Subject: Bare frame for a 7-inch long-range quadcopter

Hello,

We sell parts to pilots who build their own FPV quadcopters. We need a bare 7-inch quadcopter frame, sold as a kit, about 5,000 a year. The pilot adds motors, propellers, electronics, camera and battery.

The wheelbase is 315 mm, measured diagonally between motor axes. The propellers are 177.8 mm across and need at least 5 mm between discs. Keep them as far out of the camera's picture as you can. With propellers and battery off, the frame must lie in a case compartment of 320 x 240 x 40 mm. It may weigh 170 g at most.

Each motor weighs about 60 g, is 34 mm across and pulls 22 N at full throttle. A motor seat may lift no more than 2 mm under that pull. Motors bolt down with M3 screws on a 16 or 19 mm circle. The shaft end may stand 2.5 mm below the motor's base, within 7 mm diameter. The craft flies at 1.2 kg, of which a strapped-on battery is up to 0.6 kg.

It must also take:
- flight controller stacks on 30.5 x 30.5 mm or 20 x 20 mm, both M3, up to 12 mm high on the larger pattern and 10 mm on the smaller;
- a video transmitter on 20 x 20 mm, M2;
- a 22 mm wide camera with M2 screws in its sides, one a side or two set 6 mm apart, tilting up from level to at least 35 degrees.

Our customers crash. A broken arm has to be changed in the field with small hex keys, leaving the electronics in place. Changing from one controller pattern to the other should not mean taking the frame apart.

It flies outdoors, in sun and dust, and lands in wet grass.

Regards,
Product manager, FPV kits

## Design

## What the flight asks of the frame

Three loads size the frame:

- **Rotor thrust:** 22 N up at each motor, with at most 2 mm of lift.
- **Battery:** four rotors pull 88 N on 1.2 kg, so 0.6 kg presses on its seat with 88 × 0.6 / 1.2 = 44 N.
- **Crashes:** no figure is given, so the arms must be separate, cheap to lose and quick to change.

The frame has no drive or moving joint. It locates four rotor axes and one hand-set camera tilt.

## Where the four rotors go

| Layout at 315 mm | Gap between discs | Outline | Clear view each side of the lens |
|---|---|---|---|
| Square X, motors at ±111.4 mm | 45 mm | about 253 x 253 mm | about 19° |
| Wide X, motors at ±93.5, ±126.7 mm | 9.2 mm | about 214 x 286 mm | about 33° |

The views are in plan, from a lens 6 mm ahead of the camera's screws. The square X doesn't fit the 240 mm side of the case and shows more propeller. The wide X wins; its gap is 187 − 177.8 = 9.2 mm. At the 5 mm allowed, the view would gain only about 1.5° a side, with nothing left for play.

A one-piece X plate would save screws, but one broken arm scraps it. Its arms would also lie at 55° to a 0/90 sheet's fibres. Four separate arms can each be cut with the fibres along their length.

## Arms that lift less than 2 mm

The rotor axis is 127.7 mm from the outer arm screw, and the plates grip to about 6 mm beyond that screw. That leaves a free length of about 122 mm. The arm tapers, with a mean width near 11.7 mm, so at 5.5 mm thick I = 11.7 × 5.5³ / 12 = 162 mm⁴.

| Arm material, same shape | Lift at 22 N | Result |
|---|---|---|
| Carbon and epoxy, 55 GPa | 22 × 122³ / (3 × 55,000 × 162) = 1.5 mm | chosen |
| Glass and epoxy, about 20 GPa | 4.1 mm | too soft |
| Phenolic laminate, 8 GPa | 10 mm | must not be flown; the shop's list books the carbon under this name, so the order must say carbon |
| Aluminium 7075, 71 GPa | 1.2 mm | four arms weigh about 125 g against 70 g; the frame passes 170 g |

A 5 mm carbon arm would lift 1.5 × 1.1³ = 2.0 mm, which leaves no margin. The highest stress lies about 20 mm outboard of the outer screw: 22 × 108 / (12.1 × 5.5² / 6) = 39 MPa, against 600 MPa. With a 60 g motor the arm rings near 80 Hz, as an estimate.

## Holding an arm with two screws

Each root lies between a 2.5 mm lower plate and a 2.5 mm upper plate. Two M3 screws, 18 mm apart, enter from below. At full thrust the outer one carries 22 × 145.7 / 18 = 178 N. Its press nut sits on top of the upper plate, so the flange takes the pull. The inner screw ends in a press nut sunk in the root, leaving the deck above free for boards.

Each root ends in a vee. One flank bears on the next arm across the centre line, the other on a six-sided key, so the arm can't swing either way. The arm is symmetric and fits all four corners.

## Boards that change from above

Stack screws with heads under the deck would mean lifting the deck to change pattern. Instead, press nuts sit in the deck's underside at both patterns, and headless M3 x 20 screws go in from above until they stop.

On the 30.5 mm pattern they stop on the arm and stand 20 − 2.5 − 1.2 = 16.3 mm above the deck. On the 20 mm pattern they stop on the inner nut's flange and stand 20 − 2.5 − 2.0 = 15.5 mm. Less a 2.4 mm nut, that leaves 13.9 and 13.1 mm for the stack. Grooves in the roots clear the nuts and run out at the tip, so an arm still slides out.

## Camera cage, rear deck and battery

The lower plate runs forward as the cage floor, and the upper plate runs back as the transmitter deck. Rear standoffs are 20 mm. Front ones are 20 + 2.5 + 5.5 = 28 mm, so one 2 mm top plate lies level on all eight.

Two side plates stand 22.2 mm apart. Each has an M2 pivot hole and a curved slot of 6 mm radius that gives 42° of tilt. A camera with one screw a side hangs in the slot.

The battery goes on top, over the craft's centre. At mid-bay the top plate keeps about 20 mm of width around its windows. Across 59 mm between standoffs the stress is (44 × 59 / 8) / (20 × 2² / 6) = 24 MPa. A 4 mm studded pad stands 4 − 1.65 = 2.35 mm above the screw heads; a 2 mm one would clear them by only 0.35 mm.

## What each piece is made from

| Piece | Material | Process and what it asks |
|---|---|---|
| Arms, key | 3K carbon and epoxy sheet, 5.5 mm | routed; one sheet thickness, so the plates clamp all five alike |
| Lower and upper plate | the same, 2.5 mm | routed underside up, so all sinks are on that face |
| Top and side plates | the same, 2 mm | routed; tab slots get 1.5 mm dog-bone corners |
| Battery pad | EPDM rubber | pressed in a two-plate mould; studs on one face, the other flat |
| Standoffs | aluminium, anodised | bought, M3, 5 mm across |
| Screws, press nuts | stainless steel | bought: ISO 7380 M3 x 6, 8 and 12, ISO 4026 M3 x 20, 16 nuts |

Routing needs no tool per shape, which suits 5,000 kits and spare arms.

## Leads

The leads are the pilot's. Motor wires run along the arms into the open sides of the middle bay. The upper plate has four tie slots, and the side plates are notched for the camera's lead. Carbon conducts, so leads need sleeves where they cross an edge.

## Assembly and field repair

1. Press a nut into each arm's root. Slide the front arms onto the lower plate, then the key, then the rear arms. Run the inner screws in loose, push the arms home and tighten.
2. Fit nuts and rear standoffs to the upper plate, lay it on the arms and fit the outer screws.
3. Run in the stack screws, dry, to 0.1 N m. Button heads get threadlocker and 0.6 N m.
4. Add front standoffs, side plates, top plate and pad.

To change an arm, take out its two screws from below and pull it outward.

## Check against the brief

| Target | Verdict |
|---|---|
| 315 mm wheelbase, 5 mm between discs | met, 9.2 mm at the closest |
| Case 320 x 240 x 40 mm | bare frame met, about 286 x 214 x 38.2 mm with the 4 mm pad, so a thicker one may add at most 40 − 38.2 = 1.8 mm; with 34 mm motors on about 288 x 221 mm, and they may rise 40 − 9.7 = 30.3 mm above the arms, shaft included; the product manager has to give their height |
| 170 g | not shown yet: design figure 148 g, estimate at 1.55 g/cm³ about 156 g, only 8% under; weigh the first set, and widen the plates' windows if it is over |
| Lift under 2 mm at 22 N | to be tested: 1.5 mm assumes a rigid clamp |
| 0.6 kg battery | 24 MPa at full throttle, against 600 MPa; strap hold to be tested |
| Motor seats | met: slots cover 16 to 19 mm, recess 8 mm across and 3 mm deep |
| Stacks of 12 and 10 mm | met, 13.9 and 13.1 mm |
| Change of pattern | met, with only the top plate off |
| Transmitter, 20 mm M2 | met: four 2.2 mm holes on 20 x 20 mm in the rear deck |
| Camera, 35° | slot gives 42°; to be tested with cameras |
| Arm change | two screws, electronics stay; the pull past the stack screw's point is to be tested |
| Outdoors | laminate, rubber and anodising suit it; blackened screws would rust if stored wet, so screws and press nuts are stainless; their softer sockets have to be tried at 0.6 N m, and the dry stack screws for seizing in their nuts |
| 5,000 a year | suits routing and one pad mould |

I accept these weak spots:

- The motor and its wires have to be moved over to a spare arm.
- Taller stacks need longer screws.

Two stay open:

- A two-screw camera whose face is 6 mm ahead of its pivot clears the top plate by only about 0.1 mm, as an estimate. If a buyer's camera touches before 35°, the side plates' pivot and slot must move down.
- A spare arm must be sold with its press nut fitted, as hex keys can't press one in. That spare isn't in the model yet.

One I don't accept untried: a soft or sagging pack may still touch the screw heads, 2.35 mm below it, and a pierced lithium pack can burn. Before release, a trial with the softest pack strapped down hard must show whether the 4 mm pad is thick enough.

design.py (build123d, millimetres) builds the pieces and their assembly, and ends with product, the parts list, where each made piece names the folder of its shop programs. Its other words: bodies: what moves as one, the first standing still; joins: how the copies of a body hold; order: each copy with the way it comes from, and how far; part_of: the larger machine; carries: the load of its use; yearly: how many are made in a year; spec: the ratings, loads, sizes and flows of such a product; tools: tool points with their payload.

FILE: design.py
"""7-inch FPV quadcopter frame, 315 mm wheelbase: a bare kit of routed plates, standoffs and screws.

The nose points to -x. Outlines are lists of corners (x, y, radius) for one half of a symmetric piece.
"""

import math

from build123d import *


# ---- Sheets and heights
# Arms, key and plates are routed from bought carbon sheet, of 55 GPa and 600 MPa in bending or better. At full throttle an arm
# then bears 39 MPa and lifts 1.5 mm from the clamp; with its motor it rings near 80 Hz.
SHEET = "3K carbon and epoxy laminate, 0/90, matte"
# The shop's list has no carbon grade, so SHEET is booked under its one routed laminate. Phenolic itself is a seventh as stiff
# and must not be cut in its place
LAMINATE = "phenolic laminate"
ARM_T = 5.5
BOTTOM_T = 2.5
TOP_T = 2.0  # top and side plates
EDGE_BREAK = 0.3  # on top of the arms and top plate, and under the bottom plates; all other edges are tumbled
REAR_STANDOFF_L = 20.0
FRONT_STANDOFF_L = REAR_STANDOFF_L + BOTTOM_T + ARM_T

# ---- M3 screws: ISO 7380 button head, and ISO 4026 headless for the stack
M3, M3_PITCH, M3_CORE, M3_CLEAR = 3.0, 0.5, 2.5, 3.2
M3_MOUTH_D = M3_CLEAR + 2 * EDGE_BREAK
HEAD_D, HEAD_H, HEAD_RIM, HEAD_FLAT_D, HEAD_DOME_R = 5.7, 1.65, 0.25, 2.6, 3.5
SOCKET_AF, SOCKET_DEPTH, TIP_CHAMFER = 2.0, 1.1, 0.35
STANDOFF_SCREW_L = 8
ROOT_SCREW_L = 6
CLAMP_SCREW_L = 12
# A stack screw goes in from above until its point stops: on the arm in the 30.5 mm pattern, on the root's press nut in the 20 mm one.
STACK_SCREW_L = 20
STACK_SOCKET_AF, STACK_SOCKET_DEPTH = 1.5, 2.0  # a key holds it here while the boards' nuts are turned

LOWER_Z = HEAD_H  # the frame stands on its screw heads
ARM_Z = LOWER_Z + BOTTOM_T
UPPER_Z = ARM_Z + ARM_T
DECK_Z = UPPER_Z + BOTTOM_T
TOP_Z = DECK_Z + REAR_STANDOFF_L
PAD_Z = TOP_Z + TOP_T

# ---- Knurled M3 press nut for laminate
NUT_FLANGE_D, NUT_FLANGE_H, NUT_CHAMFER = 5.6, 1.0, 0.3
NUT_KNURL_D, NUT_SHANK_L, NUT_HOLE_D = 4.4, 1.8, 4.2  # the knurl's crests cut into the hole
NUT_SHANK_D = 4.25  # the knurled shank is drawn smooth, at its mean diameter
NUT_SOCKET_DEPTH = 2.0  # under the upper plate, for a nut at each hole of the two board patterns

# ---- Plan
WHEELBASE = 315.0
MOTOR_X = 93.5
MOTOR_Y = math.sqrt((WHEELBASE / 2) ** 2 - MOTOR_X**2)
CLAMP_X, CLAMP_Y = 20.5, 22.0  # outer arm screws
ARM_ANGLE = math.degrees(math.atan2(MOTOR_Y - CLAMP_Y, MOTOR_X - CLAMP_X))
ARM_COS, ARM_SIN = math.cos(math.radians(ARM_ANGLE)), math.sin(math.radians(ARM_ANGLE))
ARM_L = math.hypot(MOTOR_X - CLAMP_X, MOTOR_Y - CLAMP_Y)  # outer arm screw to rotor axis
ROOT_PITCH = 18.0  # outer to inner arm screw
ROOT_X, ROOT_Y = CLAMP_X - ROOT_PITCH * ARM_COS, CLAMP_Y - ROOT_PITCH * ARM_SIN
STANDOFF_Y, STANDOFF_X, BAY_L = 12.0, 29.5, 40.0
END_X = STANDOFF_X + BAY_L
BAY_X = STANDOFF_X + BAY_L / 2  # middle of the camera cage (-) and of the rear deck (+)
BODY_Y = 15.5  # half width of nose and tail
STACK_SQUARE = 30.5  # 30.5 x 30.5 M3 flight controller pattern
MINI_SQUARE = 20.0  # 20 x 20 M3 flight controller pattern
M2_CLEAR, M2_COUNTERSINK_D = 2.2, 4.4  # 20 x 20 M2 video transmitter pattern

# ---- Arm: x runs outward from the outer arm screw
MOTOR_CIRCLES, MOTOR_SLOT_W = (16.0, 19.0), M3_CLEAR  # 16 and 19 mm M3 motor bolt circles
SHAFT_RECESS_D, SHAFT_RECESS_DEPTH = 8.0, 3.0
NOSE_HOLE_D, NOSE_HOLE_X = 5.6, 12.0
NUT_SEAT_D, NUT_SEAT_DEPTH = 6.0, 3.0  # sinks the inner press nut in the root
# A groove clears the board nuts' flanges, and runs out at the root so that an arm slides out once its two screws are out
GROOVE_W, GROOVE_X, GROOVE_DEPTH = 9.6, -10.0, NUT_FLANGE_H + 0.2
# A lane in its floor lets a stack screw of the 20 mm pattern down onto the inner nut's steel flange, and runs out likewise
LANE_W, LANE_X, LANE_DEPTH = 7.2, -16.0, NUT_SEAT_DEPTH - NUT_FLANGE_H + 0.2
# The root ends in a vee: one flank bears on the next arm's, the other on the key. Both are cut line to line; the play of the
# screws' holes takes up the router's 0.05, and the arms are pushed home before they are tightened
ROOT_HALF_W = 6.5
ROOT_FLANK_L = ROOT_HALF_W / ARM_SIN
ROOT_TIP_X = -CLAMP_Y / ARM_SIN
ARM_OUTLINE = [
    (ROOT_TIP_X, 0, 1),
    (ROOT_TIP_X + ROOT_FLANK_L * ARM_COS, ROOT_HALF_W, 1.5),
    (-1.5, 9, 3),  # shoulder
    (12.5, 6.2, 80),
    (ARM_L - 17.8, 4.4, 28),  # neck
    (ARM_L - 7.2, 12.3, 4.5),  # inner lobe
    (ARM_L + 0.5, 9.4, 17),
    (ARM_L + 7.9, 10.8, 3),  # outer lobe
    (ARM_L + 23, 0, 6),  # crash nose
]

# ---- Arm key: fills the room between the four roots, and is cut from the arms' sheet
KEY_TIP_X = CLAMP_X + ROOT_TIP_X * ARM_COS
KEY_FLANK_ANGLE = math.radians(2 * ARM_ANGLE)
KEY_END_X, KEY_END_Y = KEY_TIP_X + ROOT_FLANK_L * math.cos(KEY_FLANK_ANGLE), ROOT_FLANK_L * math.sin(KEY_FLANK_ANGLE)
KEY_OUTLINE = [(-KEY_TIP_X, 0, 1), (-KEY_END_X, KEY_END_Y, 1), (KEY_END_X, KEY_END_Y, 1), (KEY_TIP_X, 0, 1)]

# ---- Tabs of the side plates, and their dog-bone slots: two a side in the top plate, one in the lower plate
TAB_L, TAB_PITCH, TAB_PLAY, DOG_BONE_D = 5.0, 25.0, 0.25, 1.5
FRONT_TAB_X, REAR_TAB_X = -BAY_X - TAB_PITCH / 2, -BAY_X + TAB_PITCH / 2

# ---- Lower plate: lies under the arms and runs forward as the floor of the camera cage
LOWER_OUTLINE = [
    (-75.5, 0, 60), (-73.3, BODY_Y, 3.5), (-37, BODY_Y, 34),  # nose
    (-20, 30.7, 6.5), (-3.7, 15.6, 2), (23, 30.7, 6), (27.2, 22, 6),  # clamp lobes
    (23.5, 10.5, 25), (15, 0, 3),  # fork
]
LOWER_TEARDROP = [(-67.8, 0, 4), (-63, 6.3, 3), (-43.5, 0, 1.8)]
LOWER_DIAMOND = [(-26.6, 0, 1.3), (-20.8, 6, 1.3), (-16, 0, 1.3)]
LOWER_VENT = [(-54.3, 9.4, 1), (-41, 4.1, 3), (-32.3, 4.1, 1), (-38, 9.4, 2)]

# ---- Upper plate: lies on the arms and runs back as the rear deck
UPPER_OUTLINE = [
    (-16.3, 0, 2), (-30, 21, 7.5), (-21.5, 30.7, 7.5),  # fork and front lobe
    (0, 19.2, 22), (21, 30.2, 6.5), (36, BODY_Y, 26),  # waist and rear lobe
    (73, BODY_Y, 3.5), (74.6, 4, 1.5), (70.2, 1.7, 1.5),  # tail, with the antenna notch
]
UPPER_LEAD_WINDOW = [(24, 0, 1.5), (31.7, 5.7, 1.5), (33.7, 0, 5)]
UPPER_KITE = [(50.3, 0, 1), (62.8, 6, 2), (66, 0, 3)]
UPPER_VENT = [(40.8, 4.3, 1), (47, 4.3, 2), (56, 9.6, 1), (45.5, 9.6, 2)]
TIE_SLOT_L, TIE_SLOT_W = 4.0, 1.6
LOBE_TIE_X, LOBE_TIE_Y, LOBE_TIE_ANGLE = -8.7, 20.6, 27
TAIL_TIE_Y = 6.2

# ---- Top plate, and the windows that it shares with the pad
WINGS = [(-15.3, 20.5, 5), (-2, 17.2, 38), (15.2, 22.8, 5)]  # where the battery lies
TOP_OUTLINE = [
    (-59, 7.6, 7.4), (-73.2, 8.6, 3.3), (-73.2, BODY_Y, 3.3),  # camera fork
    (-29, BODY_Y, 65), *WINGS, (29, BODY_Y, 35),
    (72.7, BODY_Y, 3.3), (74, 7.5, 2), (64.3, 0, 2.5),  # swallow tail
]
HEART_WINDOW = [(-51, 0, 15), (-52.2, 6, 2), (-48, 8, 2.5), (-34.5, 0, 2)]
FRONT_WINDOW = [(-26, 4, 1), (-7.5, 4, 1), (-20, 12.6, 1)]
STRAP_WINDOW = [(-10.7, 13, 1), (-1, 4.3, 5), (13, 4.3, 6), (22.8, 12, 1.2), (15.5, 16.6, 1.5), (3, 12.6, 50)]
CENTRE_WINDOW = [(16.8, 0, 1), (25.3, 5.4, 2.5), (44, 0, 1.6)]
REAR_WINDOW = [(34.5, 9.6, 1), (44.5, 3.9, 6), (58.5, 3.9, 2), (63.3, 9.6, 1.2)]

# ---- Battery pad
PAD_MATERIAL = "rubber EPDM"
PAD_T, GRID_PITCH, GRID_DEPTH, GRID_GROOVE_W = 4.0, 1.5, 0.4, 0.6  # holds the battery clear of the screw heads
PAD_OUTLINE = [
    (-33.8, 0, 4), (-30, 8.2, 3), (-25.6, 8.8, 1.5), (-24.8, 17, 4),  # nose, between the screws
    *WINGS, (25.3, 16.8, 5),
    (26.1, 8.5, 2.8), (31.9, 8.5, 3), (35.2, 15.3, 4),  # notch for a screw
    (65.3, 15.3, 2.5), (65.8, 9.3, 1.5), (69.5, 8, 1), (69.7, 5, 1), (63.8, 0, 2),  # tail
]

# ---- Side plate: x from the middle of the cage, y from half its height
SIDE_PLAY = 0.2  # under the top plate
SIDE_HALF_L, SIDE_HALF_H = 17.2, (FRONT_STANDOFF_L - SIDE_PLAY) / 2
SIDE_HALF = [
    (-15.7, 3.3, 3), (-SIDE_HALF_L, 7, 3), (-SIDE_HALF_L, SIDE_HALF_H, 0.5),  # scoop behind the front standoff
    (-8, SIDE_HALF_H, 2), (-1, 10, 3), (4, 10, 3), (9, SIDE_HALF_H, 1), (SIDE_HALF_L, SIDE_HALF_H, 0.5),  # arch
]
SIDE_WIRE_NOTCH = [(10.5, 2.8, 2), (14, 5.6, 3), (16.4, 5.7, 1), (16.5, 7.3, 1), (SIDE_HALF_L, 7.9, 1)]
SIDE_WIRE_NOTCH_Y = -1.0
TAB_LEAD_R = 0.4  # leads a tab into its slot
TAB_RELIEF = 0.5  # from a tab's root to the middle of its dog bone, each way
CAMERA_W, CAMERA_PLAY = 22.0, 0.2  # mini FPV camera; one with a single screw a side hangs in the tilt slot
SIDE_Y = (CAMERA_W + CAMERA_PLAY + TOP_T) / 2
PIVOT_X, PIVOT_Y = -7.5, 4.0  # the camera's upper M2 screw
TILT_R, TILT_RANGE = 6.0, 42  # its lower screw swings forward in a slot, and clamps the tilt

# ---- Round aluminium M3 standoffs
STANDOFF_D, STANDOFF_CHAMFER = 5.0, 0.2
STANDOFF_THREAD_L, THREAD_MOUTH_D = 7.5, 3.4
KNURL_TEETH, KNURL_HELIX, KNURL_DEPTH, KNURL_RIDGE, KNURL_LAND = 18, 30, 0.2, 0.15, 0.8  # diamond knurl of the front ones


def mirrored(corners):
    """The same corners on the other side of the centre line."""
    return [(x, -y, r) for x, y, r in reversed(corners)]


def symmetric(half):
    """All corners of an outline, from those of one half."""
    return half + mirrored([corner for corner in half if corner[1]])


def pairs(*places):
    """Each place (x, y), left and right."""
    return [(x, side * y) for x, y in places for side in (1, -1)]


def profile(corners):
    """A closed outline with each corner rounded to its radius."""
    with BuildSketch(mode=Mode.PRIVATE) as outline:
        with BuildLine():
            FilletPolyline([(x, y) for x, y, r in corners], radius=[r for x, y, r in corners], close=True)
        make_face()
    return outline.sketch


def tab_slot():
    """A slot for one tab, with its four corners relieved."""
    length, width = TAB_L + TAB_PLAY, TOP_T + TAB_PLAY
    with BuildSketch(mode=Mode.PRIVATE) as slot:
        Rectangle(length, width)
        with GridLocations(length - DOG_BONE_D, width, 2, 2):
            Circle(DOG_BONE_D / 2)
    return slot.sketch


def root_groove(x, width):
    """From under a stack screw out past the root's tip."""
    with BuildSketch(mode=Mode.PRIVATE) as groove:
        with Locations(((x + ROOT_TIP_X) / 2, 0)):
            SlotCenterToCenter(x - ROOT_TIP_X, width)
    return groove.sketch


def battery_windows():
    """The lattice of the top plate and the pad."""
    sides = [FRONT_WINDOW, STRAP_WINDOW, REAR_WINDOW]
    return [profile(corners) for corners in [symmetric(CENTRE_WINDOW), *sides, *map(mirrored, sides)]]


def top_face(builder):
    return builder.faces().sort_by(Axis.Z)[-1]


def underside(builder):
    return builder.faces().sort_by(Axis.Z)[0]


def from_below(x, y, z=0):
    """The place of a screw or hole that points up."""
    return Location((x, y, z), (180, 0, 0))


FRONT_STANDOFFS = pairs((-END_X, STANDOFF_Y), (-STANDOFF_X, STANDOFF_Y))
REAR_STANDOFFS = pairs((STANDOFF_X, STANDOFF_Y), (END_X, STANDOFF_Y))
CLAMP_SCREWS = pairs((-CLAMP_X, CLAMP_Y), (CLAMP_X, CLAMP_Y))
ROOT_SCREWS = pairs((-ROOT_X, ROOT_Y), (ROOT_X, ROOT_Y))
STACK_SCREWS = pairs((-STACK_SQUARE / 2, STACK_SQUARE / 2), (STACK_SQUARE / 2, STACK_SQUARE / 2))
MINI_HOLES = pairs((-MINI_SQUARE / 2, MINI_SQUARE / 2), (MINI_SQUARE / 2, MINI_SQUARE / 2))
BOARD_NUTS = STACK_SCREWS + MINI_HOLES
DECK_HOLES = [(BAY_X + x, y) for x, y in MINI_HOLES]
UPPER_SUNK_HOLES = [  # places, diameter, countersink on the underside
    (REAR_STANDOFFS, M3_CLEAR, M3_MOUTH_D),
    (DECK_HOLES, M2_CLEAR, M2_COUNTERSINK_D),
]
LOWER_TABS = pairs((FRONT_TAB_X, SIDE_Y))
TOP_TABS = pairs((FRONT_TAB_X, SIDE_Y), (REAR_TAB_X, SIDE_Y))
ARM_HEADINGS = [180 - ARM_ANGLE, 180 + ARM_ANGLE, ARM_ANGLE, -ARM_ANGLE]


def make_arm():
    inner, outer = MOTOR_CIRCLES
    with BuildPart() as arm:
        with BuildSketch():
            add(profile(symmetric(ARM_OUTLINE)))
        extrude(amount=ARM_T)
        chamfer(top_face(arm).edges(), EDGE_BREAK)
        with BuildSketch():  # motor slots
            with Locations((ARM_L, 0)), PolarLocations((inner + outer) / 4, 4, start_angle=45):
                SlotCenterToCenter((outer - inner) / 2, MOTOR_SLOT_W)
        extrude(amount=ARM_T, mode=Mode.SUBTRACT)
        with Locations((ARM_L, 0, ARM_T)):
            Hole(SHAFT_RECESS_D / 2, SHAFT_RECESS_DEPTH)
        with Locations((ARM_L + NOSE_HOLE_X, 0, ARM_T)):
            Hole(NOSE_HOLE_D / 2)
        with Locations((0, 0, ARM_T)):
            Hole(M3_CLEAR / 2)
        with BuildSketch(Plane.XY.offset(ARM_T)):
            add(root_groove(GROOVE_X, GROOVE_W))
        extrude(amount=-GROOVE_DEPTH, mode=Mode.SUBTRACT)
        with BuildSketch(Plane.XY.offset(ARM_T)):
            add(root_groove(LANE_X, LANE_W))
        extrude(amount=-LANE_DEPTH, mode=Mode.SUBTRACT)
        with Locations((-ROOT_PITCH, 0, ARM_T)):
            CounterBoreHole(NUT_HOLE_D / 2, NUT_SEAT_D / 2, NUT_SEAT_DEPTH)
    return arm.part


def make_arm_key():
    with BuildPart() as key:
        with BuildSketch():
            add(profile(symmetric(KEY_OUTLINE)))
        extrude(amount=ARM_T)
        chamfer(top_face(key).edges(), EDGE_BREAK)
    return key.part


def make_lower_plate():
    with BuildPart() as plate:
        with BuildSketch():
            add(profile(symmetric(LOWER_OUTLINE)))
            for window in (symmetric(LOWER_TEARDROP), symmetric(LOWER_DIAMOND), LOWER_VENT, mirrored(LOWER_VENT)):
                add(profile(window), mode=Mode.SUBTRACT)
        extrude(amount=BOTTOM_T)
        chamfer(underside(plate).edges(), EDGE_BREAK)
        with BuildSketch():
            with Locations(LOWER_TABS):
                add(tab_slot())
        extrude(amount=BOTTOM_T, mode=Mode.SUBTRACT)
        with Locations([from_below(x, y) for x, y in FRONT_STANDOFFS + CLAMP_SCREWS + ROOT_SCREWS]):
            CounterSinkHole(M3_CLEAR / 2, M3_MOUTH_D / 2, counter_sink_angle=90)
    return plate.part


def make_upper_plate():
    with BuildPart() as plate:
        with BuildSketch():
            add(profile(symmetric(UPPER_OUTLINE)))
            for window in (symmetric(UPPER_LEAD_WINDOW), symmetric(UPPER_KITE), UPPER_VENT, mirrored(UPPER_VENT)):
                add(profile(window), mode=Mode.SUBTRACT)
        extrude(amount=BOTTOM_T)
        chamfer(underside(plate).edges(), EDGE_BREAK)
        with BuildSketch():  # slots for cable ties
            for side in (1, -1):
                with Locations((LOBE_TIE_X, side * LOBE_TIE_Y)):
                    SlotOverall(TIE_SLOT_L, TIE_SLOT_W, rotation=-side * LOBE_TIE_ANGLE)
                with Locations((END_X, side * TAIL_TIE_Y)):
                    SlotOverall(TIE_SLOT_L, TIE_SLOT_W, rotation=90)
        extrude(amount=BOTTOM_T, mode=Mode.SUBTRACT)
        with Locations([from_below(x, y) for x, y in CLAMP_SCREWS]):
            Hole(NUT_HOLE_D / 2)
        with Locations([from_below(x, y) for x, y in BOARD_NUTS]):
            CounterBoreHole(M3_CLEAR / 2, NUT_HOLE_D / 2, NUT_SOCKET_DEPTH)
        for places, d, mouth in UPPER_SUNK_HOLES:
            with Locations([from_below(x, y) for x, y in places]):
                CounterSinkHole(d / 2, mouth / 2, counter_sink_angle=90)
    return plate.part


def make_top_plate():
    with BuildPart() as plate:
        with BuildSketch():
            add(profile(symmetric(TOP_OUTLINE)))
            add([profile(symmetric(HEART_WINDOW)), *battery_windows()], mode=Mode.SUBTRACT)
        extrude(amount=TOP_T)
        chamfer(top_face(plate).edges(), EDGE_BREAK)
        with BuildSketch():
            with Locations(TOP_TABS):
                add(tab_slot())
        extrude(amount=TOP_T, mode=Mode.SUBTRACT)
        with Locations((0, 0, TOP_T)), Locations(FRONT_STANDOFFS + REAR_STANDOFFS):
            CounterSinkHole(M3_CLEAR / 2, M3_MOUTH_D / 2, counter_sink_angle=90)
    return plate.part


def make_side_plate():
    notch = [(x, y + SIDE_WIRE_NOTCH_Y, r) for x, y, r in mirrored(SIDE_WIRE_NOTCH) + SIDE_WIRE_NOTCH]
    tabs = [(-TAB_PITCH / 2, 1, TOP_T), (TAB_PITCH / 2, 1, TOP_T), (-TAB_PITCH / 2, -1, BOTTOM_T - SIDE_PLAY)]  # x, up or down, height
    with BuildPart() as plate:
        with BuildSketch():
            add(profile(SIDE_HALF + notch[::-1] + mirrored(SIDE_HALF)))
            for x, way, height in tabs:
                with Locations((x, way * SIDE_HALF_H)):
                    RectangleRounded(TAB_L, 2 * height, TAB_LEAD_R)
                with Locations((x, way * (SIDE_HALF_H + TAB_RELIEF))), GridLocations(TAB_L + 2 * TAB_RELIEF, 0, 2, 1):
                    Circle(DOG_BONE_D / 2, mode=Mode.SUBTRACT)
        extrude(amount=TOP_T)
        with BuildSketch():  # tilt slot
            with BuildLine(mode=Mode.PRIVATE) as swing:
                CenterArc((PIVOT_X, PIVOT_Y), TILT_R, -90, -TILT_RANGE)
            SlotArc(swing.line.edge(), M2_CLEAR)
        extrude(amount=TOP_T, mode=Mode.SUBTRACT)
        with Locations((PIVOT_X, PIVOT_Y, TOP_T)):
            Hole(M2_CLEAR / 2)
    return plate.part


def make_battery_pad():
    count = 2 * math.ceil(END_X / GRID_PITCH)
    groove = [(-GRID_GROOVE_W, GRID_DEPTH), (0, -GRID_DEPTH), (GRID_GROOVE_W, GRID_DEPTH)]
    with BuildPart() as pad:
        with BuildSketch():
            add(profile(symmetric(PAD_OUTLINE)))
            add(battery_windows(), mode=Mode.SUBTRACT)
        extrude(amount=PAD_T)
        for side in (1, -1):  # two sets of vee grooves leave the diamond studs
            with BuildSketch(Plane((0, 0, PAD_T), x_dir=(1, side, 0), z_dir=(side, -1, 0))):
                with GridLocations(GRID_PITCH, 0, count, 1):
                    Polygon(*groove, align=None)
            extrude(amount=END_X, both=True, mode=Mode.SUBTRACT)
    return pad.part


def standoff(length):
    """A round pillar, drilled through and tapped M3 from both ends."""
    with BuildPart() as pillar:
        with BuildSketch():
            Circle(STANDOFF_D / 2)
        extrude(amount=length)
        chamfer(pillar.edges().filter_by(GeomType.CIRCLE), STANDOFF_CHAMFER)
        with Locations((0, 0, length)):
            Hole(M3_CORE / 2)
        with Locations((0, 0, length), from_below(0, 0)):
            CounterSinkHole(M3 / 2, THREAD_MOUTH_D / 2, STANDOFF_THREAD_L, counter_sink_angle=90)
    return pillar.part


def make_front_standoff():
    pitch = math.pi * STANDOFF_D / KNURL_TEETH
    half_w, slope = (pitch - KNURL_RIDGE) / 2, math.tan(math.radians(KNURL_HELIX))
    rise = pitch / 2 / slope
    rows = int((FRONT_STANDOFF_L - 2 * KNURL_LAND) / rise) - 1
    first = (FRONT_STANDOFF_L - (rows - 1) * rise) / 2
    with BuildPart(mode=Mode.PRIVATE) as diamond:
        with BuildSketch(Plane.YZ):
            Polygon((half_w, 0), (0, half_w / slope), (-half_w, 0), (0, -half_w / slope), align=None)
        loft([*diamond.pending_faces, Vertex(-KNURL_DEPTH, 0, 0)])
    with BuildPart() as pillar:
        add(standoff(FRONT_STANDOFF_L))
        with Locations([Location((0, 0, first + row * rise), (0, 0, row * 180 / KNURL_TEETH)) for row in range(rows)]):
            with PolarLocations(STANDOFF_D / 2 + KNURL_DEPTH / 10, KNURL_TEETH):
                add(diamond.part, mode=Mode.SUBTRACT)
    return pillar.part


def make_rear_standoff():
    return standoff(REAR_STANDOFF_L)


def button_screw(length):
    """ISO 7380 M3."""
    with BuildPart() as screw:
        with BuildSketch(Plane.XZ):
            with BuildLine():
                Polyline((HEAD_FLAT_D / 2, HEAD_H), (0, HEAD_H), (0, -length), (M3 / 2 - TIP_CHAMFER, -length),
                         (M3 / 2, TIP_CHAMFER - length), (M3 / 2, 0), (HEAD_D / 2, 0), (HEAD_D / 2, HEAD_RIM))
                RadiusArc((HEAD_FLAT_D / 2, HEAD_H), (HEAD_D / 2, HEAD_RIM), HEAD_DOME_R)
            make_face()
        revolve(axis=Axis.Z)
        with BuildSketch(Plane.XY.offset(HEAD_H)):
            RegularPolygon(SOCKET_AF / 2, 6, major_radius=False)
        extrude(amount=-SOCKET_DEPTH, mode=Mode.SUBTRACT)
    return screw.part


def make_standoff_screw():
    return button_screw(STANDOFF_SCREW_L)


def make_root_screw():
    return button_screw(ROOT_SCREW_L)


def make_clamp_screw():
    return button_screw(CLAMP_SCREW_L)


def make_stack_screw():
    """ISO 4026 M3."""
    with BuildPart() as screw:
        with BuildSketch():
            Circle(M3 / 2)
        extrude(amount=-STACK_SCREW_L)
        chamfer(screw.edges().filter_by(GeomType.CIRCLE), TIP_CHAMFER)
        with BuildSketch():
            RegularPolygon(STACK_SOCKET_AF / 2, 6, major_radius=False)
        extrude(amount=-STACK_SOCKET_DEPTH, mode=Mode.SUBTRACT)
    return screw.part


def make_press_nut():
    with BuildPart() as nut:
        with BuildSketch():
            Circle(NUT_FLANGE_D / 2)
        extrude(amount=NUT_FLANGE_H)
        with BuildSketch():
            Circle(NUT_SHANK_D / 2)
        extrude(amount=-NUT_SHANK_L)
        rims = nut.edges().filter_by(GeomType.CIRCLE).sort_by(Axis.Z)
        chamfer([rims[0], rims[-1]], NUT_CHAMFER)
        with Locations((0, 0, NUT_FLANGE_H)):
            Hole(M3 / 2)
    return nut.part


if __name__ == "__main__":
    arm, side_plate, press_nut = make_arm(), make_side_plate(), make_press_nut()
    front_standoff, rear_standoff = make_front_standoff(), make_rear_standoff()
    standoff_screw, root_screw, clamp_screw, stack_screw = make_standoff_screw(), make_root_screw(), make_clamp_screw(), make_stack_screw()
    assembly = Compound(children=[
        Location((0, 0, LOWER_Z)) * make_lower_plate(),  # Lower plate-1
        *[Location((x, y, ARM_Z), (0, 0, heading)) * arm for (x, y), heading in zip(CLAMP_SCREWS, ARM_HEADINGS)],  # Arm
        Location((0, 0, ARM_Z)) * make_arm_key(),  # Arm key-1
        Location((0, 0, UPPER_Z)) * make_upper_plate(),  # Upper plate-1
        *[Location((x, y, ARM_Z)) * front_standoff for x, y in FRONT_STANDOFFS],  # Front standoff
        *[Location((x, y, DECK_Z)) * rear_standoff for x, y in REAR_STANDOFFS],  # Rear standoff
        *[Location((x, y + TOP_T / 2, ARM_Z + SIDE_HALF_H), (90, 0, 0)) * side_plate for x, y in pairs((-BAY_X, SIDE_Y))],  # Side plate
        Location((0, 0, TOP_Z)) * make_top_plate(),  # Top plate-1
        Location((0, 0, PAD_Z)) * make_battery_pad(),  # Battery pad-1
        *[Location((x, y, DECK_Z)) * press_nut for x, y in CLAMP_SCREWS],  # Press nut
        *[Location((x, y, UPPER_Z - NUT_SEAT_DEPTH)) * press_nut for x, y in ROOT_SCREWS],  # Press nut
        *[from_below(x, y, UPPER_Z) * press_nut for x, y in BOARD_NUTS],  # Press nut
        *[from_below(x, y, LOWER_Z) * clamp_screw for x, y in CLAMP_SCREWS],  # Clamp screw
        *[from_below(x, y, LOWER_Z) * root_screw for x, y in ROOT_SCREWS],  # Root screw
        *[Location((x, y, UPPER_Z - GROOVE_DEPTH + STACK_SCREW_L)) * stack_screw for x, y in STACK_SCREWS],  # Stack screw
        *[from_below(x, y, LOWER_Z) * standoff_screw for x, y in FRONT_STANDOFFS],  # Standoff screw
        *[from_below(x, y, UPPER_Z) * standoff_screw for x, y in REAR_STANDOFFS],  # Standoff screw
        *[Location((x, y, PAD_Z)) * standoff_screw for x, y in FRONT_STANDOFFS + REAR_STANDOFFS],  # Standoff screw
    ])


def copies(name, first=1, last=4):
    return [f"{name}-{n}" for n in range(first, last + 1)]


def m3_inside(z0, z1):
    return {"male": False, "d": M3, "pitch": M3_PITCH, "from": [0, 0, z0], "to": [0, 0, z1]}


def bought_standoff(length, surface, finish):
    return {"bought": f"aluminium round standoff M3 x {length:g}, female-female, outside {STANDOFF_D:g}, {surface}", "material": "aluminium", "finish": finish,
            "threads": [m3_inside(0, STANDOFF_THREAD_L), m3_inside(length, length - STANDOFF_THREAD_L)]}


def routed(folder):
    return {"folder": folder, "stock": SHEET, "material": LAMINATE, "finish": CARBON}


def arm_steps(n):
    """An arm slides home along its own axis, and takes its root screw."""
    heading = math.radians(ARM_HEADINGS[n - 1])
    return [
        {"group": f"arm {n}", "steps": [{"put": [f"Arm-{n}"]}, {"put": [f"Press nut-{n + 4}"], "from": ABOVE, "travel": 10}]},
        {"put": [f"@arm {n}"], "from": [math.cos(heading), math.sin(heading), 0], "travel": 45},
        {"put": [f"Root screw-{n}"], "from": BELOW, "travel": 10},
    ]


CARBON = "#404041 plastic"
STAINLESS = "stainless steel"
ABOVE, BELOW = [0, 0, 1], [0, 0, -1]
ROTOR_THRUST = 22  # newtons, estimated: a 2806.5 motor with a 7 x 4 propeller on six cells, at full throttle
BATTERY_KG, CRAFT_KG = 0.6, 1.2  # estimated: six cells of 3,300 mAh with straps, and the craft ready to fly

# The kit is sold bare: motors, propellers, boards, camera and leads are the buyer's, so it has no joints, drives or cables.
product = {
    "name": "7-inch FPV quadcopter frame",
    "part_of": "7-inch FPV quadcopter",
    "yearly": 5000,
    "pieces": {
        "Arm": routed("arm"),
        "Arm key": routed("arm_key"),
        "Lower plate": routed("lower_plate"),
        "Upper plate": routed("upper_plate"),
        "Top plate": routed("top_plate"),
        "Side plate": routed("side_plate"),
        "Front standoff": bought_standoff(FRONT_STANDOFF_L, "knurled", "#2a2a2c anodised"),
        "Rear standoff": bought_standoff(REAR_STANDOFF_L, "smooth", "#d81e28 anodised"),
        "Battery pad": {"folder": "battery_pad", "material": PAD_MATERIAL, "finish": "#343436 rubber"},
        "Press nut": {"bought": f"knurled press nut M3, flange {NUT_FLANGE_D:g} x {NUT_FLANGE_H:g}, knurl {NUT_KNURL_D:g} x {NUT_SHANK_L:g}", "material": "stainless steel", "finish": STAINLESS, "threads": [m3_inside(NUT_FLANGE_H, -NUT_SHANK_L)]},
        "Clamp screw": {"bought": f"ISO7380 M3x{CLAMP_SCREW_L}", "finish": STAINLESS},
        "Root screw": {"bought": f"ISO7380 M3x{ROOT_SCREW_L}", "finish": STAINLESS},
        "Stack screw": {"bought": f"ISO4026 M3x{STACK_SCREW_L}", "finish": STAINLESS},
        "Standoff screw": {"bought": f"ISO7380 M3x{STANDOFF_SCREW_L}", "finish": STAINLESS},
    },
    "bodies": {"frame": ["Lower plate-1"]},
    # Every button head takes medium threadlocker and 0.6 N m, the stack screws 0.1 N m dry; they stand here as plain threads
    "joins": [
        *[[nut, "Upper plate-1", "press"] for nut in copies("Press nut") + copies("Press nut", 9, 16)],
        *[[nut, arm, "press"] for nut, arm in zip(copies("Press nut", 5, 8), copies("Arm"))],
        ["Battery pad-1", "Top plate-1", "glue"],
    ],
    "order": [  # the root screws are run in loose, and tightened once all four arms are home on the key
        {"put": ["Lower plate-1"]},
        *arm_steps(1),
        *arm_steps(2),
        {"put": ["Arm key-1"], "from": [1, 0, 0], "travel": 25},  # into the notch between the front roots
        *arm_steps(3),
        *arm_steps(4),
        {"group": "deck", "steps": [
            {"put": ["Upper plate-1"]},
            {"put": copies("Press nut"), "from": ABOVE, "travel": 10},
            {"put": copies("Press nut", 9, 16), "from": BELOW, "travel": 10},
            {"put": copies("Rear standoff"), "from": ABOVE, "travel": 10},
            {"put": copies("Standoff screw", 5, 8), "from": BELOW, "travel": 12},
        ]},
        {"put": ["@deck"], "from": ABOVE, "travel": 15},
        {"put": copies("Clamp screw"), "from": BELOW, "travel": 16},
        {"put": copies("Stack screw"), "from": ABOVE, "travel": 10},
        {"put": copies("Front standoff"), "from": ABOVE, "travel": 10},
        {"put": copies("Standoff screw"), "from": BELOW, "travel": 12},
        {"put": copies("Side plate", 1, 2), "from": ABOVE, "travel": 35},
        {"put": ["Top plate-1"], "from": ABOVE, "travel": 15},
        {"put": copies("Standoff screw", 9, 16), "from": ABOVE, "travel": 12},
        {"put": ["Battery pad-1"], "from": ABOVE, "travel": 10},
    ],
    "tools": [{"on": "Battery pad-1", "at": [0, 0, PAD_Z + PAD_T], "payload_kg": BATTERY_KG}],
    "carries": [{"on": ["Battery pad-1"], "newtons": round(4 * ROTOR_THRUST * BATTERY_KG / CRAFT_KG)}],  # the battery, climbing at full throttle
    "spec": {
        "size": [210, 285, None],
        "grams": 148,
        "mates": [["Upper plate-1", f"holes {STACK_SQUARE}"], ["Upper plate-1", f"holes {MINI_SQUARE:g}"]],
        "loads": [
            {"on": arm, "newtons": ROTOR_THRUST, "way": ABOVE, "at": [x, y, UPPER_Z]}
            for arm, (x, y) in zip(copies("Arm"), pairs((-MOTOR_X, MOTOR_Y), (MOTOR_X, MOTOR_Y)))
        ],
    },
}
